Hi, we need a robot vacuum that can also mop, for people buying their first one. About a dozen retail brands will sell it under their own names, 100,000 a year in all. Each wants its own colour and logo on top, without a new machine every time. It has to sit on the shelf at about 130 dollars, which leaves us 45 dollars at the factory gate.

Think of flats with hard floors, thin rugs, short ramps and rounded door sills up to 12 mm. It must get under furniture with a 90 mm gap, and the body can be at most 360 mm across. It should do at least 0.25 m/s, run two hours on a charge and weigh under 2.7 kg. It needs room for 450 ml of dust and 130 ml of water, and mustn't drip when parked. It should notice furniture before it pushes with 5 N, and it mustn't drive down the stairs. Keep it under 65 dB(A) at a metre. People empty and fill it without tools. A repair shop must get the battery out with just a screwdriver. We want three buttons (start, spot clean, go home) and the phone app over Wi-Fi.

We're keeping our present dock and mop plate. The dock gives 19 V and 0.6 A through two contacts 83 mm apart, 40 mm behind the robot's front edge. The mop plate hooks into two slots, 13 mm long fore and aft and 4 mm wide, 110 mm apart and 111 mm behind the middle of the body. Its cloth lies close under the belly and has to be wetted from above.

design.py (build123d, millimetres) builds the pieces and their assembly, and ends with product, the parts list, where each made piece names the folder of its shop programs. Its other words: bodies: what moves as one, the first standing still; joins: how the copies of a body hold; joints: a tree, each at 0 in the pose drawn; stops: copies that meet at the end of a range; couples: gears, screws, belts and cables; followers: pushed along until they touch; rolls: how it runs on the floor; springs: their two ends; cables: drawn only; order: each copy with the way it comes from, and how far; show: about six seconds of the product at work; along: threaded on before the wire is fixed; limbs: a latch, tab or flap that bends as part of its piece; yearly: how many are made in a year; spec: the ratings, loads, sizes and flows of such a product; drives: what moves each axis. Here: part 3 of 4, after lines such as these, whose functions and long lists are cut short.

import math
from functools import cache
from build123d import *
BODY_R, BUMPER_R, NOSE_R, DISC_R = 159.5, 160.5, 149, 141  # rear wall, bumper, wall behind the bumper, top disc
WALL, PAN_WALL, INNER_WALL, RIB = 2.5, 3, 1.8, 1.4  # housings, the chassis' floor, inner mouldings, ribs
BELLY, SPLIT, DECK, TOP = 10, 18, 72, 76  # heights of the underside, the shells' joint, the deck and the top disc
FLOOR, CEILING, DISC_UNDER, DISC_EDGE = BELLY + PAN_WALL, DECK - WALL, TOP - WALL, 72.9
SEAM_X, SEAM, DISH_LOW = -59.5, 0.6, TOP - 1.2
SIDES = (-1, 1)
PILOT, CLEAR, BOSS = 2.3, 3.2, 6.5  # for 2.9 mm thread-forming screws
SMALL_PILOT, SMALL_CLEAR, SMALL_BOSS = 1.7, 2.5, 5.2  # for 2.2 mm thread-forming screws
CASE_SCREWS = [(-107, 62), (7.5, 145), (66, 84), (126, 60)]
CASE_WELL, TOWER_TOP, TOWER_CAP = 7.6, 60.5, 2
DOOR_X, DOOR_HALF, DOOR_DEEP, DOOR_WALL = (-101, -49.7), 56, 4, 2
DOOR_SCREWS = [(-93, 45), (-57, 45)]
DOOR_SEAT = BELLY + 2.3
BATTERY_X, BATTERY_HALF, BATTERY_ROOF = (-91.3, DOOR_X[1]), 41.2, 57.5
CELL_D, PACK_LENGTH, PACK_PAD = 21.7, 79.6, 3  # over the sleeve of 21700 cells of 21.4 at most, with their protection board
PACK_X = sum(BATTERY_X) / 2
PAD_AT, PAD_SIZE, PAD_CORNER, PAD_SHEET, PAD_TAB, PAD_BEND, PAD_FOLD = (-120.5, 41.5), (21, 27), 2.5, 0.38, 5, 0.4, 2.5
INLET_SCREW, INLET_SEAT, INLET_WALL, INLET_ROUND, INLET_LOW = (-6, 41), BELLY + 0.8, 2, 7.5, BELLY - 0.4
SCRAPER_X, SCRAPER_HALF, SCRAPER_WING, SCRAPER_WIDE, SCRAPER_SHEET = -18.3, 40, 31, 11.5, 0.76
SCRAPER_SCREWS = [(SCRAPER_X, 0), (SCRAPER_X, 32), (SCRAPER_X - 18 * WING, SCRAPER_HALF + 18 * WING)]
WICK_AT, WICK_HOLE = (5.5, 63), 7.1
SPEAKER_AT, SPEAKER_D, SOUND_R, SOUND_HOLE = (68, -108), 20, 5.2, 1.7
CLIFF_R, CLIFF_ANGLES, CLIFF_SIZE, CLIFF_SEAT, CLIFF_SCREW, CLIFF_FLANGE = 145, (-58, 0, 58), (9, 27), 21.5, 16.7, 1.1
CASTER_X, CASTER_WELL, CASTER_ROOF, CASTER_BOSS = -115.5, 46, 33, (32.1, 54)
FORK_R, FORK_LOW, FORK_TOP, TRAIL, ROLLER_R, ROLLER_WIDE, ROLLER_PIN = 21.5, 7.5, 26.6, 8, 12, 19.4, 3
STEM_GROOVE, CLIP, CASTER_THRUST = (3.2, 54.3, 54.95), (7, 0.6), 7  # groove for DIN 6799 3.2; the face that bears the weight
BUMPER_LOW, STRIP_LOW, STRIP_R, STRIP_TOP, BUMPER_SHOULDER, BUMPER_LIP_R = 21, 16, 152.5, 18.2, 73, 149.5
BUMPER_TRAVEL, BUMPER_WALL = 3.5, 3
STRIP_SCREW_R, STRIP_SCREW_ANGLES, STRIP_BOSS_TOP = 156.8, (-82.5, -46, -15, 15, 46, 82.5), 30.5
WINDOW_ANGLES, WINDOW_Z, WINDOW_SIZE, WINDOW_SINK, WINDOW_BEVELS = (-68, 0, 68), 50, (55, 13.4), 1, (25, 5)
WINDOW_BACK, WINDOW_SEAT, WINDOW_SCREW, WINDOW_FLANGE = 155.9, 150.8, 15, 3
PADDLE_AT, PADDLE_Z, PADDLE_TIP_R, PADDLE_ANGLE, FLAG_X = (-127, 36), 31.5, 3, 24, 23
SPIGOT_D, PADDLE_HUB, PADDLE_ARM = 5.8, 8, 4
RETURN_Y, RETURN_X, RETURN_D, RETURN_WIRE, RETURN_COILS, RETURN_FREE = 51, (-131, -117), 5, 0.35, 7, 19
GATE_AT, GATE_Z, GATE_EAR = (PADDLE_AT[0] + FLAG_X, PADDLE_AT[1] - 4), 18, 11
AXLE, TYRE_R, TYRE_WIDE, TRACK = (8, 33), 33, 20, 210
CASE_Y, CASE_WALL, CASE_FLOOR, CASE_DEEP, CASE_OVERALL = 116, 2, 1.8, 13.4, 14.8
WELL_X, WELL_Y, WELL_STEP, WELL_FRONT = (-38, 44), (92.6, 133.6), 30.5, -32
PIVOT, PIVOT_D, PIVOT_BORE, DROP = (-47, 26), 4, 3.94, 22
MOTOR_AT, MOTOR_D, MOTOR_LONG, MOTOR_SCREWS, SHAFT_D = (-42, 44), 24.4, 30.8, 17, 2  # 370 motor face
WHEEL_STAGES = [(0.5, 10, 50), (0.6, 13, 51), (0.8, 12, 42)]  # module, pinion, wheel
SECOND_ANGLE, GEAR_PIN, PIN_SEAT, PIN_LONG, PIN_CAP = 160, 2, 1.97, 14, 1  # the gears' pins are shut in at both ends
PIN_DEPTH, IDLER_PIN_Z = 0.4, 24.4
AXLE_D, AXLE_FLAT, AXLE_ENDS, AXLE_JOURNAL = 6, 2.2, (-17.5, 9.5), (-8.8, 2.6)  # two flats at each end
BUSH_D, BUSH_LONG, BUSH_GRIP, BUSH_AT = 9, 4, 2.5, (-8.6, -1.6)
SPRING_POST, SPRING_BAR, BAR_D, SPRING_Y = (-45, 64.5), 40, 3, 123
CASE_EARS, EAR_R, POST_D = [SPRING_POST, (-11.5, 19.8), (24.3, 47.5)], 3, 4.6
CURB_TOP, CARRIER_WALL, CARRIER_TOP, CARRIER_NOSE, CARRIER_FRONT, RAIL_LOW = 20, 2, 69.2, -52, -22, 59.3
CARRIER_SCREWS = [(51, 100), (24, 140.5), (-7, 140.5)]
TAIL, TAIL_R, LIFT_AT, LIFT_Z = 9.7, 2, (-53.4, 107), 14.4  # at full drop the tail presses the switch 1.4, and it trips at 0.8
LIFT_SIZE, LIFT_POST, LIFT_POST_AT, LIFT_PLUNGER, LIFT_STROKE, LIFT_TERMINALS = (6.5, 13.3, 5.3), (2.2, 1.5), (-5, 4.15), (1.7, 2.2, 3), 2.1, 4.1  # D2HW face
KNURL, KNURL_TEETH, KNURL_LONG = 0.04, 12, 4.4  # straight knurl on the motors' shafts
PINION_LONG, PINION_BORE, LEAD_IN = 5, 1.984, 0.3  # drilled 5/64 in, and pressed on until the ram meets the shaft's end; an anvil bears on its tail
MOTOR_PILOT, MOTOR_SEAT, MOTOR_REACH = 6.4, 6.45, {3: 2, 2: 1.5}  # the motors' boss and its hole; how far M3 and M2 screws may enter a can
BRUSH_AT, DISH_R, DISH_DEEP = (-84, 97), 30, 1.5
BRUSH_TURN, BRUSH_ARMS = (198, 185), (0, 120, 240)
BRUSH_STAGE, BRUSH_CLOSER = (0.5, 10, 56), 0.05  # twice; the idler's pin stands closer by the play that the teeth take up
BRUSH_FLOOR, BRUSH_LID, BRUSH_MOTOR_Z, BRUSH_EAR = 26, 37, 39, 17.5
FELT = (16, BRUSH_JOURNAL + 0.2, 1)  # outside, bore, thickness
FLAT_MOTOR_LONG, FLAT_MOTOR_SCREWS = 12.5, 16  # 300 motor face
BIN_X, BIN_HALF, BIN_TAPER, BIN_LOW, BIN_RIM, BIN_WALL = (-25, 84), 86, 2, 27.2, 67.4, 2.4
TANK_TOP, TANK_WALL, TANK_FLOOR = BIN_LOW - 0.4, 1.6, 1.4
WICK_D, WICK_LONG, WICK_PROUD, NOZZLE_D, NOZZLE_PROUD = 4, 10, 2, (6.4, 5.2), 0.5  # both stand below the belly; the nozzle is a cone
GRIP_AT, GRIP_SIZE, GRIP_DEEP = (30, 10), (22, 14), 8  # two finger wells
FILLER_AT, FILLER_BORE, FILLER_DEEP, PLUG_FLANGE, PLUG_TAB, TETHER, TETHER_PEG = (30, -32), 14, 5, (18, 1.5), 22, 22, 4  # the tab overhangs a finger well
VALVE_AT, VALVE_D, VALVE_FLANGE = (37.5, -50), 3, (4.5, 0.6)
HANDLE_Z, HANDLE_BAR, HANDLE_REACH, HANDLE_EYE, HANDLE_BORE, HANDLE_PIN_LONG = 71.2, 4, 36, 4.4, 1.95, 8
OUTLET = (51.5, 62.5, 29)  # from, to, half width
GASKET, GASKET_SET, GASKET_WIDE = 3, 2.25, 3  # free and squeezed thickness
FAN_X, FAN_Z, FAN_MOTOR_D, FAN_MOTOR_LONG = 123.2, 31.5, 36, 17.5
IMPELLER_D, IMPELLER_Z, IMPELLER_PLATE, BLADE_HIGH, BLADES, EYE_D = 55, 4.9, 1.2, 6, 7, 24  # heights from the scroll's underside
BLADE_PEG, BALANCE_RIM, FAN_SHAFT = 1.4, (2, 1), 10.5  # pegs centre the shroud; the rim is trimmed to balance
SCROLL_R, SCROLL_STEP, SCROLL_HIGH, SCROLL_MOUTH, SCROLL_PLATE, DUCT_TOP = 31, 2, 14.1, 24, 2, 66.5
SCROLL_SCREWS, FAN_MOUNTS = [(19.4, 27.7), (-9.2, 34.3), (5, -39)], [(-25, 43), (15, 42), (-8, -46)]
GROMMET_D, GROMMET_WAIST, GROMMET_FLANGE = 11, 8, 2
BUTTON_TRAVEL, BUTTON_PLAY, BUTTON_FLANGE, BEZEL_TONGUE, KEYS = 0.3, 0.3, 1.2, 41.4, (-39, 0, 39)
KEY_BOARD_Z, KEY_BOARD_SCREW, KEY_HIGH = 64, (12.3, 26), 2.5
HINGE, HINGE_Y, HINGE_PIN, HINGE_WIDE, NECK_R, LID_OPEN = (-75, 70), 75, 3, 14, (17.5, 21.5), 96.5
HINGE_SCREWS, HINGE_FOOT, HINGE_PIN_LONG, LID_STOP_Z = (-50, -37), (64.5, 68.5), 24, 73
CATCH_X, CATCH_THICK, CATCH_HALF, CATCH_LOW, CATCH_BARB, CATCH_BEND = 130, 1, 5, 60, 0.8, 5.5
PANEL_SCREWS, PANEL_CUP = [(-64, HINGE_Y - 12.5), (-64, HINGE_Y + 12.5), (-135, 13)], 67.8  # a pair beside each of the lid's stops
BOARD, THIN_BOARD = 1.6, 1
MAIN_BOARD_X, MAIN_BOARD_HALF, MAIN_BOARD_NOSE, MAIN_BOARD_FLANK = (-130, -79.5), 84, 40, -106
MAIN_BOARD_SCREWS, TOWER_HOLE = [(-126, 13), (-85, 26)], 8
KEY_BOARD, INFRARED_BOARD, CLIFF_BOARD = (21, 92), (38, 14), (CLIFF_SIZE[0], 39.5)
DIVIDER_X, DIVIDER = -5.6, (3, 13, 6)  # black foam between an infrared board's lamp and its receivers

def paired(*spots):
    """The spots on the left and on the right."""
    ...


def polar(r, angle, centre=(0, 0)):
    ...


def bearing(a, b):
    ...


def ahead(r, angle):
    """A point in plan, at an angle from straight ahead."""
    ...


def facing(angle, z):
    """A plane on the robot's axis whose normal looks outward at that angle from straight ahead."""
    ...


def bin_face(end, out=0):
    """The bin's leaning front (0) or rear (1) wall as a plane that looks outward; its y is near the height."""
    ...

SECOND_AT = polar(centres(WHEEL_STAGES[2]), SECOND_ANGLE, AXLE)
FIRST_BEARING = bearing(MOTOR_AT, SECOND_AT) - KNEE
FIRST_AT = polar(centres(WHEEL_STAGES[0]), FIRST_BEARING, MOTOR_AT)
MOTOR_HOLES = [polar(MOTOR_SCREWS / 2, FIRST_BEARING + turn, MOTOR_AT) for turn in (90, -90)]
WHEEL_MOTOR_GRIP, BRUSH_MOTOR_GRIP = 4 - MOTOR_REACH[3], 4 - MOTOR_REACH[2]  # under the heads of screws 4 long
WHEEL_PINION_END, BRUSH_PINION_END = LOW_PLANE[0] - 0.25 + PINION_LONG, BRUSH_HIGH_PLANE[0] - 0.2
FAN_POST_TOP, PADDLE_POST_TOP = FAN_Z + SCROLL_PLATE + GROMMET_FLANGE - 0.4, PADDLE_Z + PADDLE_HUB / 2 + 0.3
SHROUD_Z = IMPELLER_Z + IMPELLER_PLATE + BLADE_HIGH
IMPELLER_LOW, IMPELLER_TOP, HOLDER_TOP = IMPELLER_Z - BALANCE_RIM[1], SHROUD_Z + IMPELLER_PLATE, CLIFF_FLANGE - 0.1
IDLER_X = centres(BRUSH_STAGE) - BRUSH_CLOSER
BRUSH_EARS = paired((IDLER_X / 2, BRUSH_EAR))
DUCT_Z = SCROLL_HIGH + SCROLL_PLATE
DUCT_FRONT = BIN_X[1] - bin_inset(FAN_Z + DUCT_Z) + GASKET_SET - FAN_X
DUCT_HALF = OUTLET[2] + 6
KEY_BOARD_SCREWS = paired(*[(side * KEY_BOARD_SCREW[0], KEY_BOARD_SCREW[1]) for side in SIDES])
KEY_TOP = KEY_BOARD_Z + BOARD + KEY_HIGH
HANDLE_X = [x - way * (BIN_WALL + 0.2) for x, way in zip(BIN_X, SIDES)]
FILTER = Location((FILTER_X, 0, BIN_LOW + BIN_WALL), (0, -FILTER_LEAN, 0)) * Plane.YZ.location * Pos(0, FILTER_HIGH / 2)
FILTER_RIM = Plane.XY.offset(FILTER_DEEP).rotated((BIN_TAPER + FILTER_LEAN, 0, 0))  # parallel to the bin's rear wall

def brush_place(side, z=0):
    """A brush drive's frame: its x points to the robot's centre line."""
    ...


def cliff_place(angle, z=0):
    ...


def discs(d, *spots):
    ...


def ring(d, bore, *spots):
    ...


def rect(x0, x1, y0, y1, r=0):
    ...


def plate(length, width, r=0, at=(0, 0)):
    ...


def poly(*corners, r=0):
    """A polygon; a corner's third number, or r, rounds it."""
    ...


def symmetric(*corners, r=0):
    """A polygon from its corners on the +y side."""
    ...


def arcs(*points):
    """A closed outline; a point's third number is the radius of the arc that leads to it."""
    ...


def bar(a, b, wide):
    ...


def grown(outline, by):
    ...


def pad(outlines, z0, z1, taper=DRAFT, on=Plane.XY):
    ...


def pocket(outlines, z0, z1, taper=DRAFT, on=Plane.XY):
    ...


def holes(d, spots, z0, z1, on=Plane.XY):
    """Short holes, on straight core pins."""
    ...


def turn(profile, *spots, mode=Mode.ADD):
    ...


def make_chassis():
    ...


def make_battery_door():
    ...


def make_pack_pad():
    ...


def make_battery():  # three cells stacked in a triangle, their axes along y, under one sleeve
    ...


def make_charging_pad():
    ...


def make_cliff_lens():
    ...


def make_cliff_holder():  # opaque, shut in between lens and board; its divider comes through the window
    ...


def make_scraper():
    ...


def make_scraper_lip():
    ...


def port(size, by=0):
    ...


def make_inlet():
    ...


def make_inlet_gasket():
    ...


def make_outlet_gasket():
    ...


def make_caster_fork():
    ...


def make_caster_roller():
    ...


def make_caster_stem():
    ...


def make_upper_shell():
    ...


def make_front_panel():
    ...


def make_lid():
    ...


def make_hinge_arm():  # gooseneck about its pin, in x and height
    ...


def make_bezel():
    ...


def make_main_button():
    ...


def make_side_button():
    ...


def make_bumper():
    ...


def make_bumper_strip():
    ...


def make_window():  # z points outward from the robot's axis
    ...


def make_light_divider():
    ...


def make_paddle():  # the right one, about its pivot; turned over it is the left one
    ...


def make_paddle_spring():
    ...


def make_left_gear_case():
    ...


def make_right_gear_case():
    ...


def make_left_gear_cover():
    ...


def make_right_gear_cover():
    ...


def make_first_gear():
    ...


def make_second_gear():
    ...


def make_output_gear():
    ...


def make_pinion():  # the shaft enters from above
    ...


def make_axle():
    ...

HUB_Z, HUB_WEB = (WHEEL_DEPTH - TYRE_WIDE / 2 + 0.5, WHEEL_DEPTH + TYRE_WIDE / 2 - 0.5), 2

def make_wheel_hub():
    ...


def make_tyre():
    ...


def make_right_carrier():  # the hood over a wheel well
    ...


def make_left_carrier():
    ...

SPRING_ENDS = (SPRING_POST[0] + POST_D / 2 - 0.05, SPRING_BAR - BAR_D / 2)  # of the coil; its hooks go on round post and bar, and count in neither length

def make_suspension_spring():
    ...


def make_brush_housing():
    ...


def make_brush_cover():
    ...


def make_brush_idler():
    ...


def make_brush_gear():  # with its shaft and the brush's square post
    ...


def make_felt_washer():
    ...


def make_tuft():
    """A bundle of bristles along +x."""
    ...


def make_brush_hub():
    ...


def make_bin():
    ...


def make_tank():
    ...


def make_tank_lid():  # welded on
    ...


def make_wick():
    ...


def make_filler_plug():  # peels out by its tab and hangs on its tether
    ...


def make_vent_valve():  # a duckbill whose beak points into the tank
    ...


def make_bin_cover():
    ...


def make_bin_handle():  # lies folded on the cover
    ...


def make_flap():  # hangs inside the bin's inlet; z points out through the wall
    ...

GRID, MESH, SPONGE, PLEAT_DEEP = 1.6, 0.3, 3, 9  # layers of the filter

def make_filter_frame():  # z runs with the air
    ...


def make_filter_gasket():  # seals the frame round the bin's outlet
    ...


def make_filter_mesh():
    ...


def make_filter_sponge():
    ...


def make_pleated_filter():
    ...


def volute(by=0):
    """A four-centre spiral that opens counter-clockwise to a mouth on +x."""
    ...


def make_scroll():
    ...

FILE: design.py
def duct_outline(by=0):
    r, half, x = EYE_D / 2 + 5.5 + by, DUCT_HALF + by, DUCT_FRONT - by
    return arcs((x, -half), (x + 8, -half), polar(r, -62), (*polar(r, 62), -r), (x + 8, half), (x, half))


def make_scroll_cover():
    with BuildPart() as part:
        pad([volute(INNER_WALL - 0.15), discs(SMALL_BOSS + 0.6, *SCROLL_SCREWS), duct_outline()], SCROLL_HIGH, DUCT_Z, 0)
        pad(grown(duct_outline(-INNER_WALL), -0.15) - grown(duct_outline(-INNER_WALL), -1.45), DUCT_Z, DUCT_Z + 1, 0)  # locates the duct
        holes(EYE_D + 3.4, [(0, 0)], SCROLL_HIGH, DUCT_Z)
        holes(SMALL_CLEAR, SCROLL_SCREWS, SCROLL_HIGH, DUCT_Z)
    return part.part


def duct_hood(wall):
    top = DUCT_TOP - FAN_Z - wall
    with BuildPart() as hood:
        pad(duct_outline(-wall), DUCT_Z, top, BIN_TAPER)
        pocket(poly((DUCT_FRONT + 12, top), (20, top - 15), (20, top + 1), (DUCT_FRONT + 12, top + 1)), -DUCT_HALF, DUCT_HALF, 0, Plane.XZ)
    return hood.part


def make_fan_duct():
    with BuildPart() as part:
        add(duct_hood(0))
        add(duct_hood(INNER_WALL), mode=Mode.SUBTRACT)
        pocket(Pos(0, -FAN_Z) * port(OUTLET), DUCT_FRONT - 1, DUCT_FRONT + INNER_WALL + 1, 0, Plane.YZ)
    return part.part


def blade_line():
    with BuildLine() as line:
        RadiusArc(polar(EYE_D / 2, 0), polar(IMPELLER_D / 2 - 0.8, -62), 19)
    return line.edge()


def blade_pegs():
    middle = tuple(blade_line() @ 0.5)[:2]
    return [polar(math.hypot(*middle), bearing((0, 0), middle) + k * 360 / BLADES) for k in range(BLADES)]

def make_impeller():  # backward-curved blades; it is pressed on until the shaft meets the bore's floor
    plate_top, hub_top = IMPELLER_Z + IMPELLER_PLATE, FAN_SHAFT + IMPELLER_PLATE
    with BuildSketch() as blade:
        SlotArc(blade_line(), 1.3)
    with BuildPart() as part:
        turn(poly((0, IMPELLER_Z), (IMPELLER_D / 2, IMPELLER_Z), (IMPELLER_D / 2, plate_top), (4.5, plate_top), (2.8, plate_top + 1.5), (2.4, hub_top), (0, hub_top)))
        pad([Rot(0, 0, k * 360 / BLADES) * blade.sketch for k in range(BLADES)], plate_top, SHROUD_Z, 1.2)
        pad(discs(BLADE_PEG + 0.9, *blade_pegs()), plate_top, SHROUD_Z, 1.2)
        turn(poly((0, SHROUD_Z), (BLADE_PEG / 2, SHROUD_Z), (BLADE_PEG / 2, IMPELLER_TOP - LEAD_IN), (BLADE_PEG / 2 - LEAD_IN, IMPELLER_TOP), (0, IMPELLER_TOP)),
            *blade_pegs())
        pad([ring(IMPELLER_D, IMPELLER_D - 2 * BALANCE_RIM[0]), discs(7)], IMPELLER_Z, IMPELLER_LOW, 0)
        holes(PINION_BORE, [(0, 0)], IMPELLER_LOW, FAN_SHAFT)
        pocket(discs(PINION_BORE), IMPELLER_LOW + LEAD_IN, IMPELLER_LOW, -45)
    return part.part


def make_impeller_shroud():
    with BuildPart() as part:
        pad(ring(IMPELLER_D, EYE_D), SHROUD_Z, IMPELLER_TOP, 0)
        pad(ring(EYE_D + 2.4, EYE_D), IMPELLER_TOP, DUCT_Z, 1)
        holes(BLADE_PEG + 0.04, blade_pegs(), SHROUD_Z, IMPELLER_TOP)
    return part.part


# ================================================================ boards
def main_board_corners():
    return [(MAIN_BOARD_X[0], MAIN_BOARD_NOSE), (MAIN_BOARD_FLANK, MAIN_BOARD_HALF), (MAIN_BOARD_X[1], MAIN_BOARD_HALF)]


def board(outline, thick, *drilled):
    with BuildPart() as part:
        pad(outline, 0, thick, 0)
        for d, spots in drilled:
            holes(d, spots, 0, thick)
    return part.part


def make_main_board():
    return board(symmetric(*main_board_corners()), BOARD, (CLEAR, paired(*MAIN_BOARD_SCREWS)), (TOWER_HOLE, paired(CASE_SCREWS[0])))


def button_board_corners():
    (x, y), (ear_x, ear_y), ear = (size / 2 for size in KEY_BOARD), KEY_BOARD_SCREW, 3.3
    side = [(x, ear_y - 2 * ear), (ear_x + ear, ear_y - ear), (ear_x + ear, ear_y + ear), (x, ear_y + 2 * ear), (x, y)]
    return side + [(-a, b) for a, b in reversed(side)]


def make_button_board():
    return board(symmetric(*button_board_corners()), BOARD, (SMALL_CLEAR, KEY_BOARD_SCREWS))


def make_infrared_board():
    return board(plate(*INFRARED_BOARD), THIN_BOARD, (SMALL_CLEAR, [(side * WINDOW_SCREW, 0) for side in SIDES]))


def make_cliff_board():
    return board(plate(*CLIFF_BOARD), THIN_BOARD, (SMALL_CLEAR, paired((0, CLIFF_SCREW))))


# ================================================================ bought parts
@cache
def make_screw(d, length):
    """A pan head screw with a cross recess; 2.2 and 2.9 form their own thread."""
    head, high, point = {2: (4, 1.6, 0), 2.2: (4.2, 1.8, 1.8), 2.9: (5.5, 2.4, 2.3), 3: (5.6, 2.4, 0)}[d]
    tip = [(0.1 * d, -length), (d / 2, point - length)] if point else [(0.38 * d, -length), (d / 2, 0.12 * d - length)]
    with BuildPart() as part:
        turn(poly((0, -length), *tip, (d / 2, 0), (head / 2, 0), (head / 2, 0.55 * high), (0.31 * head, high), (0, high)))
        pocket([plate(0.55 * head, 0.2 * d), plate(0.2 * d, 0.55 * head)], high, 0.45 * high, 0)
    return part.part


@cache
def make_pin(d, length):
    with BuildPart() as part:
        pad(discs(d), 0, length, 0)
        chamfer(part.edges().filter_by(GeomType.CIRCLE), d / 10)
    return part.part


@cache
def make_ring(d, bore, high):
    """A washer or a plain bush."""
    with BuildPart() as part:
        pad(ring(d, bore), 0, high, 0)
    return part.part


def make_clip():
    with BuildPart() as part:
        pad(ring(CLIP[0], STEM_GROOVE[0]) - poly((0, -1.35), (4, -1.85), (4, 1.85), (0, 1.35)), 0, CLIP[1], 0)
    return part.part


def make_grommet():
    with BuildPart() as part:
        pad(ring(GROMMET_D, SPIGOT_D), -GROMMET_FLANGE, SCROLL_PLATE + GROMMET_FLANGE, 0)
        pocket(ring(GROMMET_D + 1, GROMMET_WAIST), 0, SCROLL_PLATE, 0)
    return part.part


def motor_can(length, thread, pitch, d=MOTOR_D):
    """A motor's can behind its face at z = 0, with its pilot boss and two tapped holes on y."""
    turn(poly((0, -length), (d / 2, -length, 0.8), (d / 2, 0, 0.8), (MOTOR_PILOT / 2, 0), (MOTOR_PILOT / 2, 1.4, LEAD_IN), (0, 1.4)))
    holes(thread, paired((0, pitch / 2)), 0, -MOTOR_REACH[thread] - 1)


def make_wheel_motor():  # with the encoder's board and Hall sensor
    with BuildPart() as part:
        motor_can(MOTOR_LONG, 3, MOTOR_SCREWS)
        pad(discs(21), -MOTOR_LONG, -MOTOR_LONG - BOARD, 0)
        pad(plate(2, 4, at=(8, 0)), -MOTOR_LONG - BOARD, -MOTOR_LONG - 4.5, 0)
        holes(SHAFT_D + 0.06, [(0, 0)], -MOTOR_LONG - 5, 2)
    return part.part


def knurled_shaft(tail, end):
    r, ridges = SHAFT_D / 2, [polar(SHAFT_D / 2 + KNURL * (1 - 2 * (k % 2)), k * 180 / KNURL_TEETH) for k in range(2 * KNURL_TEETH)]
    turn(poly((0, tail), (r, tail), (r, end - 0.2), (r - 0.2, end), (0, end)))
    pad(poly(*ridges), end - LEAD_IN - KNURL_LONG, end - LEAD_IN, 0)


def make_wheel_rotor():  # shaft and magnet disc
    with BuildPart() as part:
        knurled_shaft(-MOTOR_LONG - 4.5, WHEEL_PINION_END)
        pad(discs(12), -MOTOR_LONG - 4.5, -MOTOR_LONG - BOARD - 0.3, 0)
    return part.part


def small_motor(length, thread, pitch, d=MOTOR_D):
    with BuildPart() as part:
        motor_can(length, thread, pitch, d)
        holes(SHAFT_D + 0.06, [(0, 0)], -length, 2)
    return part.part


def make_brush_motor():
    return small_motor(FLAT_MOTOR_LONG, 2, FLAT_MOTOR_SCREWS)


def make_fan_motor():
    return small_motor(FAN_MOTOR_LONG, 3, MOTOR_SCREWS, FAN_MOTOR_D)


def make_shaft(behind, out):  # its tail shows in the can's back
    with BuildPart() as part:
        knurled_shaft(-behind, out)
    return part.part


def make_lift_switch():  # lies on its two posts, with its plunger on +x
    (deep, long, high), (d, _, y) = LIFT_SIZE, LIFT_PLUNGER
    with BuildPart() as part:
        pad(rect(-deep, 0, -long / 2, long / 2), 0, high, 0)
        pad([rect(-deep - 3.5, -deep, at - 1, at + 1) for at in (-LIFT_TERMINALS, 0, LIFT_TERMINALS)], high / 2 - 0.25, high / 2 + 0.25, 0)
        pad(discs(LIFT_POST[0], *paired(LIFT_POST_AT)), 0, -LIFT_POST[1], 0)
        holes(d + 0.1, [(y, high / 2)], -2 - LIFT_STROKE, 0, Plane.YZ)
    return part.part


def make_lift_plunger():
    d, proud, y = LIFT_PLUNGER
    with BuildPart() as part:
        pad(discs(d, (y, LIFT_SIZE[2] / 2)), -2, proud, 0, Plane.YZ)
    return part.part


def make_key_switch():  # 6 x 6 tactile switch
    with BuildPart() as part:
        pad(plate(6, 6), 0, KEY_HIGH - 0.6, 0)
        holes(3.1, [(0, 0)], 0.8, KEY_HIGH)
    return part.part


def make_key_plunger():
    with BuildPart() as part:
        pad(discs(3), 0.8 + BUTTON_TRAVEL, KEY_HIGH, 0)
    return part.part


def make_gate():  # slotted infrared switch with one mounting ear on +y
    with BuildPart() as part:
        pad(plate(13, 6), 0, 10.5, 0)
        pocket(plate(5, 6), 3, 10.5, 0)
        pad(bar((0, 0), (0, GATE_EAR), 5.4), 0, 2, 0)
        holes(SMALL_CLEAR, [(0, GATE_EAR)], 0, 2)
    return part.part


def make_speaker():
    with BuildPart() as part:
        turn(poly((0, 1), (SPEAKER_D / 2 - 2, 0), (SPEAKER_D / 2, 0), (SPEAKER_D / 2, 2), (6, 2.6), (6, 4), (0, 4)))
    return part.part


# ================================================================ places
def over(spots, z):
    return [Pos(x, y, z) for x, y in spots]


def under(spots, z):
    """Places of screws that are driven upward."""
    return [Location((x, y, z), (180, 0, 0)) for x, y in spots]


def along_x(x, y, z):
    return Plane((x, y, z), x_dir=(0, 1, 0), z_dir=(1, 0, 0)).location


def along_y(x, y, z):
    return Plane((x, y, z), x_dir=(1, 0, 0), z_dir=(0, 1, 0)).location


def on_arm(side, point=(0, 0), depth=0, angle=0):
    """A place in a wheel module, with z outboard."""
    return Plane((point[0], side * (CASE_Y + depth), point[1]), x_dir=(1, 0, 0), z_dir=(0, side, 0)).location * Rot(0, 0, -side * angle)


def meshing(angle, count, way, other):
    """The turn of a gear with `other` teeth that lies in direction `way` from a gear with `count` teeth at `angle`."""
    return way + 180 - 180 / other - (angle - way) * count / other


SECOND_TURN = meshing(0, WHEEL_STAGES[2][2], SECOND_ANGLE, WHEEL_STAGES[2][1])
FIRST_TURN = meshing(SECOND_TURN, WHEEL_STAGES[1][2], bearing(SECOND_AT, FIRST_AT), WHEEL_STAGES[1][1])
PINION_TURN = meshing(FIRST_TURN, WHEEL_STAGES[0][2], FIRST_BEARING + 180, WHEEL_STAGES[0][1])
BRUSH_TURNS = {side: angle + 90 * side for side, angle in zip(SIDES, BRUSH_TURN)}
IDLER_TURNS = {side: meshing(BRUSH_TURNS[side], BRUSH_STAGE[2], 0, BRUSH_STAGE[1]) for side in SIDES}
FAN = Pos(FAN_X, 0, FAN_Z)
BUTTONS = Pos(SEAM_X, 0, 0)
FLIP = Rot(180, 0, 0)
SPIGOT_TOPS = [(*at, PADDLE_POST_TOP) for at in paired(PADDLE_AT)] + [(FAN_X + x, y, FAN_POST_TOP) for x, y in FAN_MOUNTS]
CLIFF_TOP = CLIFF_SEAT + CLIFF_FLANGE + THIN_BOARD

if __name__ == "__main__":
    long_screw, small_screw, motor_screw = make_screw(2.9, 9.5), make_screw(2.2, 6.5), make_screw(3, 4)
    charging_pad_, cliff_lens, cliff_board, window, infrared_board = make_charging_pad(), make_cliff_lens(), make_cliff_board(), make_window(), make_infrared_board()
    paddle, paddle_spring, gate, hinge_arm, side_button = make_paddle(), make_paddle_spring(), make_gate(), make_hinge_arm(), make_side_button()
    first_gear, second_gear, output_gear, pinion, axle = make_first_gear(), make_second_gear(), make_output_gear(), make_pinion(), make_axle()
    wheel_hub, tyre, wheel_motor, wheel_rotor, suspension_spring = make_wheel_hub(), make_tyre(), make_wheel_motor(), make_wheel_rotor(), make_suspension_spring()
    brush_housing, brush_cover, brush_idler, brush_gear = make_brush_housing(), make_brush_cover(), make_brush_idler(), make_brush_gear()
    brush_hub, tuft, felt_washer, brush_motor = make_brush_hub(), make_tuft(), make_felt_washer(), make_brush_motor()
    brush_rotor, cliff_holder, light_divider = make_shaft(FLAT_MOTOR_LONG, BRUSH_MOTOR_Z - BRUSH_PINION_END), make_cliff_holder(), make_light_divider()
    lift_switch, lift_plunger, key_switch, key_plunger, grommet, wick = make_lift_switch(), make_lift_plunger(), make_key_switch(), make_key_plunger(), make_grommet(), make_wick()
    assembly = Compound(children=[
        Location() * make_chassis(),  # Chassis-1
        Location() * make_upper_shell(),  # Upper shell-1
        *[place * long_screw for place in under(paired(*CASE_SCREWS), TOWER_TOP - TOWER_CAP)],  # Case screw
        Location() * make_front_panel(),  # Front panel-1
        *[place * small_screw for place in under(paired(*PANEL_SCREWS), PANEL_CUP - 1.6)],  # Panel screw
        Location() * make_lid(),  # Lid-1
        *[on_arm(-1, HINGE, -side * HINGE_Y - CASE_Y) * hinge_arm for side in SIDES],  # Hinge arm
        *[along_y(HINGE[0], side * HINGE_Y - HINGE_PIN_LONG / 2, HINGE[1]) * make_pin(HINGE_PIN, HINGE_PIN_LONG) for side in SIDES],  # Hinge pin
        *[place * make_screw(2.2, 9.5) for place in under(paired(*[(x, HINGE_Y) for x in HINGE_SCREWS]), HINGE_FOOT[0])],  # Hinge screw
        BUTTONS * make_bezel(),  # Bezel-1
        BUTTONS * make_main_button(),  # Main button-1
        *[BUTTONS * Rot(0, 0, angle) * side_button for angle in (180, 0)],  # Side button
        Pos(SEAM_X, 0, KEY_BOARD_Z) * make_button_board(),  # Button board-1
        *[Pos(SEAM_X, y, KEY_BOARD_Z + BOARD) * key_switch for y in KEYS],  # Key switch
        *[Pos(SEAM_X, y, KEY_BOARD_Z + BOARD) * key_plunger for y in KEYS],  # Key plunger
        *[BUTTONS * place * small_screw for place in under(KEY_BOARD_SCREWS, KEY_BOARD_Z)],  # Button board screw
        Location() * make_bumper(),  # Bumper-1
        Location() * make_bumper_strip(),  # Bumper strip-1
        *[place * make_screw(2.2, 9.5) for place in under([ahead(STRIP_SCREW_R, angle) for angle in STRIP_SCREW_ANGLES], STRIP_LOW + 1.9)],  # Strip screw
        *[facing(angle, WINDOW_Z).location * window for angle in WINDOW_ANGLES],  # Window
        *[facing(angle, WINDOW_Z).offset(WINDOW_SEAT - THIN_BOARD).location * infrared_board for angle in WINDOW_ANGLES],  # Infrared board
        *[facing(angle, WINDOW_Z).location * Pos(DIVIDER_X, 0, WINDOW_SEAT) * light_divider for angle in WINDOW_ANGLES],  # Light divider
        *[facing(angle, WINDOW_Z).location * Pos(side * WINDOW_SCREW, 0, WINDOW_SEAT - THIN_BOARD) * FLIP * small_screw for angle in WINDOW_ANGLES for side in SIDES],  # Infrared board screw
        *[Location((PADDLE_AT[0], side * PADDLE_AT[1], PADDLE_Z), (90 - 90 * side, 0, 0)) * paddle for side in SIDES],  # Paddle
        *[along_x(RETURN_X[0], side * RETURN_Y, PADDLE_Z) * paddle_spring for side in SIDES],  # Paddle spring
        *[Location((GATE_AT[0], side * GATE_AT[1], GATE_Z), (0, 0, 90 - 90 * side)) * gate for side in SIDES],  # Bumper gate
        *[place * small_screw for place in over(paired((GATE_AT[0], GATE_AT[1] + GATE_EAR)), GATE_Z + 2)],  # Gate screw
        *[Pos(at) * make_ring(7, 3.2, 0.5) for at in SPIGOT_TOPS],  # Post washer
        *[Pos(at) * Pos(0, 0, 0.5) * long_screw for at in SPIGOT_TOPS],  # Post screw
        Location() * make_battery_door(),  # Battery door-1
        *[place * long_screw for place in under(paired(*DOOR_SCREWS), DOOR_SEAT)],  # Door screw
        Pos(PACK_X + CELL_D * math.sqrt(3) / 4 - 2, 0, BELLY + DOOR_WALL) * make_pack_pad(),  # Battery pad-1
        Pos(PACK_X, 0, BATTERY_ROOF - CELL_D) * make_battery(),  # Battery-1
        *[place * charging_pad_ for place in over(paired(PAD_AT), BELLY)],  # Charging pad
        cliff_place(0, CLIFF_SEAT) * cliff_lens,  # Cliff lens-1
        *[cliff_place(angle, CLIFF_SEAT) * cliff_lens for angle in CLIFF_ANGLES if angle],  # Side cliff lens
        *[cliff_place(angle, CLIFF_SEAT) * cliff_holder for angle in CLIFF_ANGLES],  # Cliff holder
        *[cliff_place(angle, CLIFF_TOP) * FLIP * cliff_board for angle in CLIFF_ANGLES],  # Cliff board
        *[cliff_place(angle, CLIFF_TOP) * Pos(0, side * CLIFF_SCREW) * small_screw for angle in CLIFF_ANGLES for side in SIDES],  # Cliff screw
        Pos(*SPEAKER_AT, FLOOR + 1) * make_speaker(),  # Speaker-1
        Pos(0, 0, TOWER_TOP) * make_main_board(),  # Main board-1
        *[place * long_screw for place in over(paired(*MAIN_BOARD_SCREWS), TOWER_TOP + BOARD)],  # Main board screw
        Location() * make_inlet(),  # Inlet-1
        bin_face(0, GASKET_SET - GASKET).location * make_inlet_gasket(),  # Inlet gasket-1
        *[place * long_screw for place in under(paired(INLET_SCREW), INLET_SEAT)],  # Inlet screw
        Location() * make_scraper_lip(),  # Scraper lip-1
        Pos(0, 0, BELLY - SCRAPER_SHEET) * make_scraper(),  # Scraper-1
        *[place * small_screw for place in under(paired(*SCRAPER_SCREWS), BELLY - SCRAPER_SHEET)],  # Scraper screw
        Pos(CASTER_X, 0) * make_caster_fork(),  # Caster fork-1
        Pos(CASTER_X, 0) * make_caster_stem(),  # Caster stem-1
        Pos(CASTER_X, 0, STEM_GROOVE[1]) * make_clip(),  # Caster clip-1
        along_y(CASTER_X + TRAIL, 0, ROLLER_R) * make_caster_roller(),  # Caster roller-1
        along_y(CASTER_X + TRAIL, -14, ROLLER_R) * make_pin(ROLLER_PIN, 28),  # Roller pin-1
        Location() * make_left_carrier(),  # Left carrier-1
        Location() * make_right_carrier(),  # Right carrier-1
        *[place * long_screw for place in over(paired(*CARRIER_SCREWS), CURB_TOP + WALL)],  # Carrier screw
        on_arm(-1) * make_left_gear_case(),  # Left gear case-1
        on_arm(1) * make_right_gear_case(),  # Right gear case-1
        on_arm(-1) * make_left_gear_cover(),  # Left gear cover-1
        on_arm(1) * make_right_gear_cover(),  # Right gear cover-1
        *[on_arm(side, at, CASE_OVERALL) * small_screw for side in SIDES for at in CASE_EARS],  # Gear cover screw
        *[on_arm(side, PIVOT, WELL_Y[0] - CARRIER_WALL - CASE_Y) * make_pin(PIVOT_D, 45) for side in SIDES],  # Pivot pin
        *[on_arm(side, MOTOR_AT, 0, FIRST_BEARING) * wheel_motor for side in SIDES],  # Wheel motor
        *[on_arm(side, MOTOR_AT) * wheel_rotor for side in SIDES],  # Wheel rotor
        *[on_arm(side, at, WHEEL_MOTOR_GRIP) * motor_screw for side in SIDES for at in MOTOR_HOLES],  # Wheel motor screw
        *[on_arm(side, MOTOR_AT, WHEEL_PINION_END, PINION_TURN) * FLIP * pinion for side in SIDES],  # Pinion
        *[on_arm(side, FIRST_AT, 0, FIRST_TURN) * first_gear for side in SIDES],  # First gear
        *[on_arm(side, SECOND_AT, 0, SECOND_TURN) * second_gear for side in SIDES],  # Second gear
        *[on_arm(side, AXLE) * output_gear for side in SIDES],  # Output gear
        *[on_arm(side, at, PIN_DEPTH) * make_pin(GEAR_PIN, PIN_LONG) for side in SIDES for at in (FIRST_AT, SECOND_AT)],  # Gear pin
        *[on_arm(side, AXLE, depth) * make_ring(BUSH_D, AXLE_D + 0.04, BUSH_LONG) for side in SIDES for depth in BUSH_AT],  # Axle bush
        *[on_arm(side, AXLE) * axle for side in SIDES],  # Axle
        *[on_arm(side, AXLE) * wheel_hub for side in SIDES],  # Wheel hub
        *[on_arm(side, AXLE) * tyre for side in SIDES],  # Tyre
        *[on_arm(side, AXLE, AXLE_ENDS[0] - HUB_WEB) * FLIP * make_screw(3, 6) for side in SIDES],  # Wheel screw
        *[along_x(SPRING_ENDS[0], side * SPRING_Y, SPRING_POST[1]) * suspension_spring for side in SIDES],  # Suspension spring
        *[place * lift_switch for place in over(paired(LIFT_AT), LIFT_Z)],  # Lift switch
        *[place * lift_plunger for place in over(paired(LIFT_AT), LIFT_Z)],  # Lift plunger
        *[brush_place(side) * brush_housing for side in SIDES],  # Brush housing
        *[brush_place(side) * brush_cover for side in SIDES],  # Brush cover
        *[brush_place(side, BRUSH_MOTOR_Z) * Pos(*ear) * make_screw(2.9, 19) for side in SIDES for ear in BRUSH_EARS],  # Brush drive screw
        *[brush_place(side, BRUSH_MOTOR_Z) * FLIP * brush_motor for side in SIDES],  # Brush motor
        *[brush_place(side, BRUSH_MOTOR_Z) * FLIP * brush_rotor for side in SIDES],  # Brush rotor
        *[brush_place(side) * place * make_screw(2, 4) for side in SIDES for place in under(paired((0, FLAT_MOTOR_SCREWS / 2)), BRUSH_MOTOR_Z - BRUSH_MOTOR_GRIP)],  # Brush motor screw
        *[brush_place(side, BRUSH_PINION_END) * Rot(0, 0, meshing(IDLER_TURNS[side], BRUSH_STAGE[2], 180, BRUSH_STAGE[1])) * pinion for side in SIDES],  # Pinion
        *[brush_place(side) * Location((IDLER_X, 0, 0), (0, 0, IDLER_TURNS[side])) * brush_idler for side in SIDES],  # Brush idler
        *[brush_place(side, IDLER_PIN_Z) * Pos(IDLER_X, 0) * make_pin(GEAR_PIN, PIN_LONG) for side in SIDES],  # Gear pin
        *[brush_place(side) * Rot(0, 0, BRUSH_TURNS[side]) * brush_gear for side in SIDES],  # Brush gear
        *[brush_place(side, BELLY + DISH_DEEP - FELT[2]) * felt_washer for side in SIDES],  # Felt washer
        *[brush_place(side) * Rot(0, 0, BRUSH_TURNS[side]) * brush_hub for side in SIDES],  # Brush hub
        *[brush_place(side) * Rot(0, 0, BRUSH_TURNS[side] + angle) * tuft for side in SIDES for angle in BRUSH_ARMS],  # Bristle tuft
        Location() * make_bin(),  # Bin-1
        Location() * make_tank(),  # Water tank-1
        Location() * make_tank_lid(),  # Tank lid-1
        *[place * wick for place in over(paired(WICK_AT), BELLY - WICK_PROUD)],  # Wick
        Pos(*FILLER_AT, TANK_TOP) * make_filler_plug(),  # Filler plug-1
        Pos(*VALVE_AT, TANK_TOP) * make_vent_valve(),  # Vent valve-1
        Location() * make_bin_cover(),  # Bin cover-1
        Pos(0, 0, HANDLE_Z) * make_bin_handle(),  # Bin handle-1
        *[along_x(x, 0, HANDLE_Z) * make_pin(GEAR_PIN, HANDLE_PIN_LONG) for x in (HANDLE_X[0], HANDLE_X[1] - HANDLE_PIN_LONG)],  # Handle pin
        bin_face(0, -BIN_WALL).location * make_flap(),  # Flap-1
        FILTER * make_filter_frame(),  # Filter frame-1
        FILTER * Pos(0, 0, GRID) * make_filter_mesh(),  # Filter mesh-1
        FILTER * Pos(0, 0, GRID + MESH) * make_filter_sponge(),  # Filter sponge-1
        FILTER * Pos(0, 0, GRID + MESH + SPONGE) * make_pleated_filter(),  # Pleated filter-1
        FILTER * FILTER_RIM.location * make_filter_gasket(),  # Filter gasket-1
        FAN * make_scroll(),  # Fan scroll-1
        FAN * make_scroll_cover(),  # Scroll cover-1
        FAN * make_fan_duct(),  # Fan duct-1
        bin_face(1, GASKET_SET - GASKET).location * make_outlet_gasket(),  # Outlet gasket-1
        *[FAN * place * small_screw for place in over(SCROLL_SCREWS, DUCT_Z)],  # Scroll screw
        FAN * make_fan_motor(),  # Fan motor-1
        FAN * make_shaft(FAN_MOTOR_LONG, FAN_SHAFT),  # Fan rotor-1
        *[FAN * place * motor_screw for place in over(paired((0, MOTOR_SCREWS / 2)), SCROLL_PLATE)],  # Fan motor screw
        FAN * make_impeller(),  # Impeller-1
        FAN * make_impeller_shroud(),  # Impeller shroud-1
        *[FAN * place * grommet for place in over(FAN_MOUNTS, 0)],  # Fan grommet
    ])


# ================================================================ product
def copies(name, *numbers):
    return [f"{name}-{n}" for n in numbers]


def run(name, count, first=1):
    return copies(name, *range(first, first + count))


def made(name, material, finish, **more):
    return {name: {"folder": name.lower().replace(" ", "_"), "material": material, "finish": finish, **more}}


def bought(what, *names, **more):
    return {name: {"bought": what, **more} for name in names}


def tapped(d, pitch, apart):
    return [{"male": False, "d": d, "pitch": pitch, "from": [0, side * apart / 2, 0], "to": [0, side * apart / 2, -MOTOR_REACH[d] - 1]} for side in SIDES]


def put(what, way=None, travel=40, **more):
    step = {"put": what if isinstance(what, list) else [what], **more}
    return {**step, "from": way, "travel": travel} if way else step


def group(name, way, travel, *steps, **more):
    """What is built aside, and then put in as one."""
    return [{"group": name, "steps": list(steps)}, put("@" + name, way, travel, **more)]


def hinge(name, on, at, axis, moves=None, **more):
    return {"name": name, "type": "hinge", "on": on, "moves": moves or name, "at": list(at), "axis": axis, **more}


def slide(name, on, at, axis, span, **more):
    return {"name": name, "type": "slide", "on": on, "moves": name, "at": list(at), "axis": axis, "range": span, **more}


BODY, BLACK, LID, CLEAR_ABS, NATURAL = "#302f33 plastic", "#29292b plastic", "#555557 plastic", "clear", "#ebe8de plastic"
WHEEL_MOTOR = "370 brushed DC motor 9 V, 5600 rpm, 4.5 mNm rated, 22 mNm stall, knurled shaft, with suppression capacitors and Hall encoder"
BRUSH_MOTOR = "300 brushed DC motor 12 V, 5000 rpm, 1.1 mNm rated, knurled shaft, with suppression capacitor"
FAN_MOTOR = "3618 brushless DC motor 12 V 13 W, 18000 rpm, knurled shaft, ball bearings, built-in driver with PWM input and speed encoder output"
MICROSWITCH, TACTILE_SWITCH = "sealed long-stroke microswitch 13.3 x 5.3 x 6.5 with two posts and sprung pin plunger", "tactile switch 6 x 6 x 2.5, 2.5 N, with sprung plunger"
UP, DOWN, FORE, AFT = [0, 0, 1], [0, 0, -1], [-1, 0, 0], [1, 0, 0]
X, Y, Z = AFT, [0, 1, 0], UP
HANDS = [(1, -1, "left"), (2, 1, "right")]
KEY_CAPS = [("spot button", "Side button-1"), ("main button", "Main button-1"), ("dock button", "Side button-2")]

pieces = {
    **made("Chassis", "ABS", BLACK), **made("Upper shell", "ABS", BODY), **made("Front panel", "ABS", LID), **made("Lid", "ABS", LID),
    **made("Hinge arm", "acetal (POM)", BLACK), **made("Bezel", "ABS", "chrome"), **made("Main button", "PC", "#2b2b2d plastic"),
    **made("Side button", "PC", "#2b2b2d plastic"),
    **made("Bumper", "ABS", BODY), **made("Bumper strip", "ABS", BLACK), **made("Window", "PC", "#0d2a80 plastic"), **made("Paddle", "acetal (POM)", NATURAL),

    **made("Paddle spring", "spring steel", "steel"), **made("Suspension spring", "spring steel", "steel"),
    **made("Battery door", "ABS", "#18181a plastic"), **made("Battery pad", "foam", "black foam"), **made("Charging pad", "steel DC01", "nickel", set=True),
    **made("Cliff lens", "PC", "#1d2c48 plastic"), **made("Side cliff lens", "PC", "#17171a plastic", folder="cliff_lens"),
    **made("Cliff holder", "ABS", "#0c0c0c plastic"), **made("Light divider", "foam", "black foam"),
    **made("Inlet", "ABS", "#e8541e plastic"), **made("Inlet gasket", "foam", "black foam"), **made("Outlet gasket", "foam", "black foam"),
    **made("Scraper", "stainless steel 304", "stainless steel"), **made("Scraper lip", "silicone", "black rubber"),
    **made("Caster fork", "acetal (POM)", BLACK), **made("Caster roller", "PA6", BLACK), **made("Caster stem", "cold-heading steel C10C", "zinc steel"),
    **made("Left carrier", "ABS", BLACK), **made("Right carrier", "ABS", BLACK), **made("Left gear case", "ABS", BLACK), **made("Right gear case", "ABS", BLACK),
    **made("Left gear cover", "ABS", BLACK), **made("Right gear cover", "ABS", BLACK),
    **made("Pinion", "brass C360", "brass"), **made("First gear", "acetal (POM)", NATURAL), **made("Second gear", "PA6", NATURAL),
    **made("Output gear", "acetal (POM)", NATURAL),
    **made("Axle", "stainless steel 303", "stainless steel"), **made("Wheel hub", "ABS", BLACK), **made("Tyre", "TPE", "#222224 rubber"),
    **made("Brush housing", "ABS", "#2c4a9a plastic"), **made("Brush cover", "ABS", "#2c4a9a plastic"), **made("Brush idler", "PA6", NATURAL),
    **made("Brush gear", "acetal (POM)", NATURAL),
    **made("Brush hub", "PP", "white plastic"), **made("Felt washer", "felt", "dark grey felt"),
    **made("Water tank", "ABS", "#4a4d52 plastic"), **made("Tank lid", "ABS", "#4a4d52 plastic"),
    **made("Bin", "ABS", CLEAR_ABS), **made("Bin cover", "ABS", CLEAR_ABS), **made("Bin handle", "acetal (POM)", BLACK),
    **made("Filler plug", "silicone", "grey rubber"), **made("Flap", "silicone", "grey rubber"), **made("Filter frame", "ABS", BLACK),
    **made("Filter sponge", "foam", "black foam"), **made("Filter gasket", "foam", "black foam"),
    **made("Fan scroll", "ABS", NATURAL), **made("Scroll cover", "ABS", NATURAL), **made("Fan duct", "ABS", BLACK), **made("Impeller", "ABS", NATURAL),
    **made("Impeller shroud", "ABS", NATURAL),
    **made("Main board", "FR4", "green"), **made("Button board", "FR4", "green"), **made("Infrared board", "FR4", "green"), **made("Cliff board", "FR4", "green"),
    **bought("TAPPING 2.9x9.5", "Case screw", "Door screw", "Main board screw", "Inlet screw", "Carrier screw", "Post screw"),
    **bought("TAPPING 2.2x6.5", "Panel screw", "Button board screw", "Infrared board screw", "Gate screw", "Cliff screw", "Scraper screw",
        "Gear cover screw", "Scroll screw"),
    **bought("TAPPING 2.2x9.5", "Strip screw", "Hinge screw"), **bought("TAPPING 2.9x19", "Brush drive screw"),
    # the metric screws are bought with a nylon locking patch, which their names don't say
    **bought("ISO7045 M3x4", "Wheel motor screw", "Fan motor screw"), **bought("ISO7045 M3x6", "Wheel screw"), **bought("ISO7045 M2x4", "Brush motor screw"),
    **bought("ISO7089 M3", "Post washer"), **bought("DIN6799 3.2", "Caster clip"),
    **bought("ISO2338 3x24", "Hinge pin"), **bought("ISO2338 3x28", "Roller pin"), **bought("ISO2338 4x45", "Pivot pin"), **bought("ISO2338 2x14", "Gear pin"),
    **bought("ISO2338 2x8", "Handle pin"),
    **bought("sintered bronze bush 6 x 9 x 4", "Axle bush", material="sintered bronze", finish="bronze", grams=1),
    **bought(WHEEL_MOTOR, "Wheel motor", material="steel", finish="zinc steel", grams=55, threads=tapped(3, 0.5, MOTOR_SCREWS)),
    **bought(WHEEL_MOTOR, "Wheel rotor", material="steel", finish="steel", grams=3),
    **bought(BRUSH_MOTOR, "Brush motor", material="steel", finish="zinc steel", grams=22, threads=tapped(2, 0.4, FLAT_MOTOR_SCREWS)),
    **bought(BRUSH_MOTOR, "Brush rotor", material="steel", finish="steel", grams=0.5),
    **bought(FAN_MOTOR, "Fan motor", material="steel", finish="zinc steel", grams=68, threads=tapped(3, 0.5, MOTOR_SCREWS)),
    **bought(FAN_MOTOR, "Fan rotor", material="steel", finish="steel", grams=0.7),
    **bought("lithium-ion battery pack 11.1 V 4.4 Ah, 3S 21700, with protection board and thermistor", "Battery", finish="#2b62c4 plastic", grams=250),
    **bought(MICROSWITCH, "Lift switch", finish="black plastic", grams=0.7), **bought(MICROSWITCH, "Lift plunger", finish="red plastic", grams=0.02),
    **bought(TACTILE_SWITCH, "Key switch", finish="black plastic", grams=0.1), **bought(TACTILE_SWITCH, "Key plunger", finish="black plastic", grams=0.02),
    **bought("slotted infrared photo interrupter, 5 mm gap, with lead", "Bumper gate", finish="black plastic", grams=1),
    **bought("speaker 20 mm, 8 ohm 0.5 W", "Speaker", finish="black plastic", grams=2.5),
    **bought("rubber grommet 5.8 x 8 x 11", "Fan grommet", material="rubber", finish="black rubber", grams=0.5),
    **bought("nylon bristle bundle, 0.15 mm filaments", "Bristle tuft", material="PA6", finish="#5d6268 plastic", grams=0.5, flexible=True),
    **bought("silicone duckbill valve 3 x 6, opens at 6 mbar", "Vent valve", material="silicone", finish="red rubber", grams=0.05),
    **bought("felt wick 4 x 10", "Wick", material="felt", finish="#1c1c1c felt", grams=0.1),
    **bought("nylon filter mesh, 120 micron", "Filter mesh", material="fabric", finish="white fabric", grams=0.3),
    **bought("pleated PET filter medium E11", "Pleated filter", material="fabric", finish="white fabric", grams=3),
}

# The bin's cover, the filter, the filler plug and the brushes come off by hand, but are listed with the body that carries them
bodies = {
    "frame": [],
    "bumper": ["Bumper-1", "Bumper strip-1", *run("Strip screw", 6), *run("Window", 3), *run("Infrared board", 3), *run("Light divider", 3),
        *run("Infrared board screw", 6)],
    "lid": ["Lid-1", *run("Hinge arm", 2), *run("Hinge pin", 2), *run("Hinge screw", 4)],
    "caster swivel": ["Caster fork-1", "Caster stem-1", "Caster clip-1", "Roller pin-1"],
    "caster roller": ["Caster roller-1"],
    "fan": ["Fan rotor-1", "Impeller-1", "Impeller shroud-1"],
    "bin": ["Bin-1", "Bin cover-1", "Flap-1", "Filter frame-1", "Filter mesh-1", "Filter sponge-1", "Pleated filter-1", "Filter gasket-1"],
    "tank": ["Water tank-1", "Tank lid-1", *run("Wick", 2), "Filler plug-1", "Vent valve-1"],
    "bin handle": ["Bin handle-1", *run("Handle pin", 2)],
    **{name: [cap, f"Key plunger-{n}"] for n, (name, cap) in enumerate(KEY_CAPS, 1)},
}
joins = [
    ["Bezel-1", "Upper shell-1", "weld"], ["Battery pad-1", "Battery door-1", "glue"], ["Speaker-1", "Chassis-1", "glue"],
    ["Inlet gasket-1", "Inlet-1", "glue"], ["Outlet gasket-1", "Fan duct-1", "glue"], ["Fan duct-1", "Scroll cover-1", "weld"],
    ["Impeller shroud-1", "Impeller-1", "weld"], ["Impeller-1", "Fan rotor-1", "press"], ["Caster stem-1", "Caster fork-1", "press"],
    ["Roller pin-1", "Caster fork-1", "snap"],
    ["Tank lid-1", "Water tank-1", "weld"], ["Filler plug-1", "Tank lid-1", "press"], ["Vent valve-1", "Tank lid-1", "press"],
    ["Bin cover-1", "Bin-1", "snap"], ["Flap-1", "Bin-1", "snap"],
    ["Filter mesh-1", "Filter frame-1", "glue"], ["Pleated filter-1", "Filter frame-1", "glue"], ["Filter gasket-1", "Filter frame-1", "glue"],
    *[[window, "Bumper-1", "glue"] for window in run("Window", 3)],
    *[[f"Light divider-{n}", f"Infrared board-{n}", "glue"] for n in (1, 2, 3)],
    *[[switch, "Button board-1", "solder"] for switch in run("Key switch", 3)],
    *[[cap, f"Key plunger-{n}", "rests"] for n, (_, cap) in enumerate(KEY_CAPS, 1)],
]
joints = [
    slide("bumper", "frame", (-BUMPER_R, 0, STRIP_TOP), X, [0, BUMPER_TRAVEL]),  # it also floats to each side by SIDE_TRAVEL
    hinge("lid", "frame", (HINGE[0], 0, HINGE[1]), [0, -1, 0], range=[0, LID_OPEN], holds_by="hand", after={"catch": CATCH_BEND}),
    hinge("caster swivel", "frame", (CASTER_X, 0, CASTER_ROOF), Z),
    hinge("caster roller", "caster swivel", (CASTER_X + TRAIL, 0, ROLLER_R), Y),
    hinge("fan", "frame", (FAN_X, 0, FAN_Z), Z),
    slide("bin", "frame", (sum(BIN_X) / 2, 0, BIN_RIM), Z, [0, 65], comes_out=True, holds_by="hand", after={"catch": CATCH_BEND, "lid": LID_OPEN}),
    slide("tank", "frame", (*GRIP_AT[:1], 0, TANK_TOP), Z, [0, 65], comes_out=True, holds_by="hand", after={"catch": CATCH_BEND, "lid": LID_OPEN, "bin": 65}),
    hinge("bin handle", "bin", (sum(BIN_X) / 2, 0, HANDLE_Z), X, range=[0, 180], after={"catch": CATCH_BEND, "lid": LID_OPEN}),
    *[slide(name, "frame", (SEAM_X, y, KEY_TOP), DOWN, [-BUTTON_PLAY, BUTTON_TRAVEL], holds_by=[f"Key plunger-{n}", f"Key switch-{n}"])
        for n, ((name, _), y) in enumerate(zip(KEY_CAPS, KEYS), 1)],  # in the play under the deck only the cap rises, not its plunger
]
stops = [
    *[{"joint": "bumper", "at": at, "between": ["Bumper strip-1", "Chassis-1"]} for at in (0, BUMPER_TRAVEL)],
    {"joint": "bumper", "at": BUMPER_TRAVEL, "between": ["Bumper-1", "Upper shell-1"]},
    {"joint": "lid", "at": 0, "between": ["Lid-1", "Upper shell-1"]}, {"joint": "lid", "at": LID_OPEN, "between": ["Hinge arm-1", "Front panel-1"]},
    *[{"joint": "bin handle", "at": at, "between": ["Bin handle-1", "Bin cover-1"]} for at in (0, 180)],
    *[{"joint": name, "at": -BUTTON_PLAY, "between": [cap, "Upper shell-1"]} for name, cap in KEY_CAPS],
    *[{"joint": name, "at": BUTTON_TRAVEL, "between": [f"Key plunger-{n}", f"Key switch-{n}"]} for n, (name, _) in enumerate(KEY_CAPS, 1)],
]
drives = [{"joint": "fan", "by": ["Fan motor-1", "Fan rotor-1"], "rated": 0.005, "peak": 0.012, "speed": 18000 * 6}]
couples, followers, springs, wheel_steps, brush_steps = [], [], [], [], []

for n, side, hand in HANDS:
    case, cover, carrier = (f"{hand.title()} {name}-1" for name in ("gear case", "gear cover", "carrier"))
    pins, bushes, tufts = run("Gear pin", 2, 2 * n - 1), run("Axle bush", 2, 2 * n - 1), run("Bristle tuft", 3, 3 * n - 2)
    motor_screws, cover_screws = run("Wheel motor screw", 2, 2 * n - 1), run("Gear cover screw", 3, 3 * n - 2)
    arm, wheel, brush, paddle_joint = (f"{hand} {name}" for name in ("suspension", "wheel", "brush", "paddle"))
    outboard, inboard = [0, side, 0], [0, -side, 0]
    brush_axis, idler_axis = brush_place(side, BRUSH_FLOOR).position, (brush_place(side, BRUSH_FLOOR) * Pos(IDLER_X, 0)).position
    bodies |= {
        arm: [case, cover, f"Wheel motor-{n}", *pins, *bushes, *motor_screws, *cover_screws],
        wheel: [f"{name}-{n}" for name in ("Axle", "Output gear", "Wheel hub", "Tyre", "Wheel screw")],
        f"{hand} second gear": [f"Second gear-{n}"], f"{hand} first gear": [f"First gear-{n}"], f"{hand} wheel rotor": [f"Wheel rotor-{n}", f"Pinion-{n}"],
        f"{hand} lift switch": [f"Lift plunger-{n}"], paddle_joint: [f"Paddle-{n}"],
        brush: [f"Brush gear-{n}", f"Brush hub-{n}", *tufts], f"{hand} brush idler": [f"Brush idler-{n}"], f"{hand} brush rotor": [f"Brush rotor-{n}", f"Pinion-{n + 2}"],
    }
    joins += [
        *[[copy, case, "press"] for copy in pins + bushes], [f"Pivot pin-{n}", carrier, "press"], [f"Pinion-{n}", f"Wheel rotor-{n}", "press"],
        [f"Output gear-{n}", f"Axle-{n}", "press"], [f"Tyre-{n}", f"Wheel hub-{n}", "overmould"],
        [f"Pinion-{n + 2}", f"Brush rotor-{n}", "press"], [f"Gear pin-{n + 4}", f"Brush housing-{n}", "press"], [f"Brush hub-{n}", f"Brush gear-{n}", "snap"],
        *[[f"Brush hub-{n}", tuft, "overmould"] for tuft in tufts], [f"Felt washer-{n}", "Chassis-1", "glue"],
        [f"Charging pad-{n}", "Chassis-1", "stake"],
        [f"Hinge pin-{n}", f"Hinge arm-{n}", "press"], [f"Wick-{n}", "Water tank-1", "press"], [f"Handle pin-{n}", "Bin handle-1", "press"],
    ]
    joints += [
        hinge(arm, "frame", on_arm(side, PIVOT).position, Y, range=[0, DROP], lifted=True),
        *[hinge(f"{hand} {name}", arm, on_arm(side, at).position, [0, -1, 0]) for name,
            at in (("wheel", AXLE), ("second gear", SECOND_AT), ("first gear", FIRST_AT), ("wheel rotor", MOTOR_AT))],
        slide(f"{hand} lift switch", "frame", (LIFT_AT[0], side * LIFT_AT[1] + LIFT_PLUNGER[2], LIFT_Z + LIFT_SIZE[2] / 2), FORE, [0, LIFT_STROKE],
            holds_by=[f"Lift plunger-{n}", f"Lift switch-{n}"]),
        hinge(paddle_joint, "frame", (PADDLE_AT[0], side * PADDLE_AT[1], PADDLE_Z), [0, 0, -side], range=[0, 10]),
        *[hinge(name, "frame", at, [0, 0, side]) for name, at in ((brush, brush_axis), (f"{hand} brush idler", idler_axis), (f"{hand} brush rotor", brush_axis))],
    ]
    stops += [{"joint": arm, "at": at, "between": [case, carrier]} for at in (0, DROP)]
    wheel_train = [(wheel, f"Output gear-{n}"), (f"{hand} second gear", f"Second gear-{n}"), (f"{hand} first gear", f"First gear-{n}"),
        (f"{hand} wheel rotor", f"Pinion-{n}")]
    brush_train = [(brush, f"Brush gear-{n}"), (f"{hand} brush idler", f"Brush idler-{n}"), (f"{hand} brush rotor", f"Pinion-{n + 2}")]
    for train, stages in ((wheel_train, WHEEL_STAGES[::-1]), (brush_train, [BRUSH_STAGE] * 2)):
        couples += [{"follows": fast[0], "drive": slow[0], "ratio": -stage[2] / stage[1], "between": [fast[1], slow[1]]}
                    for slow, fast, stage in zip(train, train[1:], stages)]
    followers += [
        {"joint": paddle_joint, "between": [f"Paddle-{n}", "Bumper-1"], "toward": -1},
        {"joint": f"{hand} lift switch", "between": [f"Lift plunger-{n}", case], "toward": -1},
    ]
    springs += [
        {"copy": f"Suspension spring-{n}", "from": [arm, [SPRING_ENDS[0], side * SPRING_Y, SPRING_POST[1]]],
            "to": ["frame", [SPRING_ENDS[1], side * SPRING_Y, SPRING_POST[1]]]},
        {"copy": f"Paddle spring-{n}", "from": [paddle_joint, [RETURN_X[0], side * RETURN_Y, PADDLE_Z]], "to": ["frame", [RETURN_X[1], side * RETURN_Y, PADDLE_Z]]},
    ]
    drives += [
        {"joint": wheel, "by": [f"Wheel motor-{n}", f"Wheel rotor-{n}"], "rated": 0.22, "peak": 0.6, "speed": 82 * 6},
        {"joint": brush, "by": [f"Brush motor-{n}", f"Brush rotor-{n}"], "rated": 0.025, "peak": 0.08, "speed": 160 * 6},
    ]
    wheel_steps += group(
        f"{hand} wheel module", UP, 70,
        *group(
            f"{hand} arm", None, 0,
            put(case), put(bushes[0], inboard, 20), put(bushes[1], outboard, 20), put(pins, outboard, 20),
            *group(f"{hand} wheel motor", inboard, 30, put([f"Wheel motor-{n}", f"Wheel rotor-{n}"]), put(f"Pinion-{n}", outboard, 10)),
            put(motor_screws, outboard, 20),
            *group(f"{hand} axle", outboard, 35, put(f"Axle-{n}"), put(f"Output gear-{n}", outboard, 10)),
            put(f"First gear-{n}", outboard, 20), put(f"Second gear-{n}", outboard, 20), put(cover, outboard, 10), put(cover_screws, outboard, 10),
            *group(f"{hand} wheel", inboard, 30, put(f"Wheel hub-{n}"), put(f"Tyre-{n}", in_place="poured")),  # moulded over the hub
            put(f"Wheel screw-{n}", inboard, 10),
        ),
        put(carrier, AFT, 110), put(f"Pivot pin-{n}", outboard, 50), put(f"Suspension spring-{n}", UP, 15),
    )
    brush_steps += [
        put(f"Felt washer-{n}", DOWN, 10),
        *group(f"{hand} brush housing", UP, 70, put(f"Brush housing-{n}"), put(f"Gear pin-{n + 4}", UP, 20), put(f"Brush gear-{n}", UP, 35),
            put(f"Brush idler-{n}", UP, 15)),
        *group(
            f"{hand} brush cover", UP, 45,
            put([f"Brush motor-{n}", f"Brush rotor-{n}"]), put(f"Pinion-{n + 2}", DOWN, 10), put(f"Brush cover-{n}", DOWN, 15),
            put(run("Brush motor screw", 2, 2 * n - 1), DOWN, 10),
        ),
        put(run("Brush drive screw", 2, 2 * n - 1), UP, 50),
        *group(f"{hand} brush", DOWN, 15, put(f"Brush hub-{n}"), put(tufts, in_place="poured")),  # the hub is moulded over the tufts
    ]

order = [
    put("Chassis-1"), put(run("Charging pad", 2), DOWN, 12), put(["Cliff lens-1", *run("Side cliff lens", 2)], UP, 60), put(run("Cliff holder", 3), UP, 60),
    put(run("Cliff board", 3), UP, 60), put(run("Cliff screw", 6), UP, 60), put("Speaker-1", UP, 60), put([*run("Lift switch", 2), *run("Lift plunger", 2)], UP, 60),
    *group("caster", DOWN, 40, put("Caster fork-1"), put("Caster stem-1", DOWN, 40), *group("roller", DOWN, 25, put("Caster roller-1"), put("Roller pin-1", Y, 30))),
    put("Caster clip-1", path=[[-7.5, 0, 0], [0, 0, 25]]),
    *group("inlet", UP, 65, put("Inlet-1"), put("Inlet gasket-1", AFT, 10)), put(run("Inlet screw", 2), DOWN, 15),
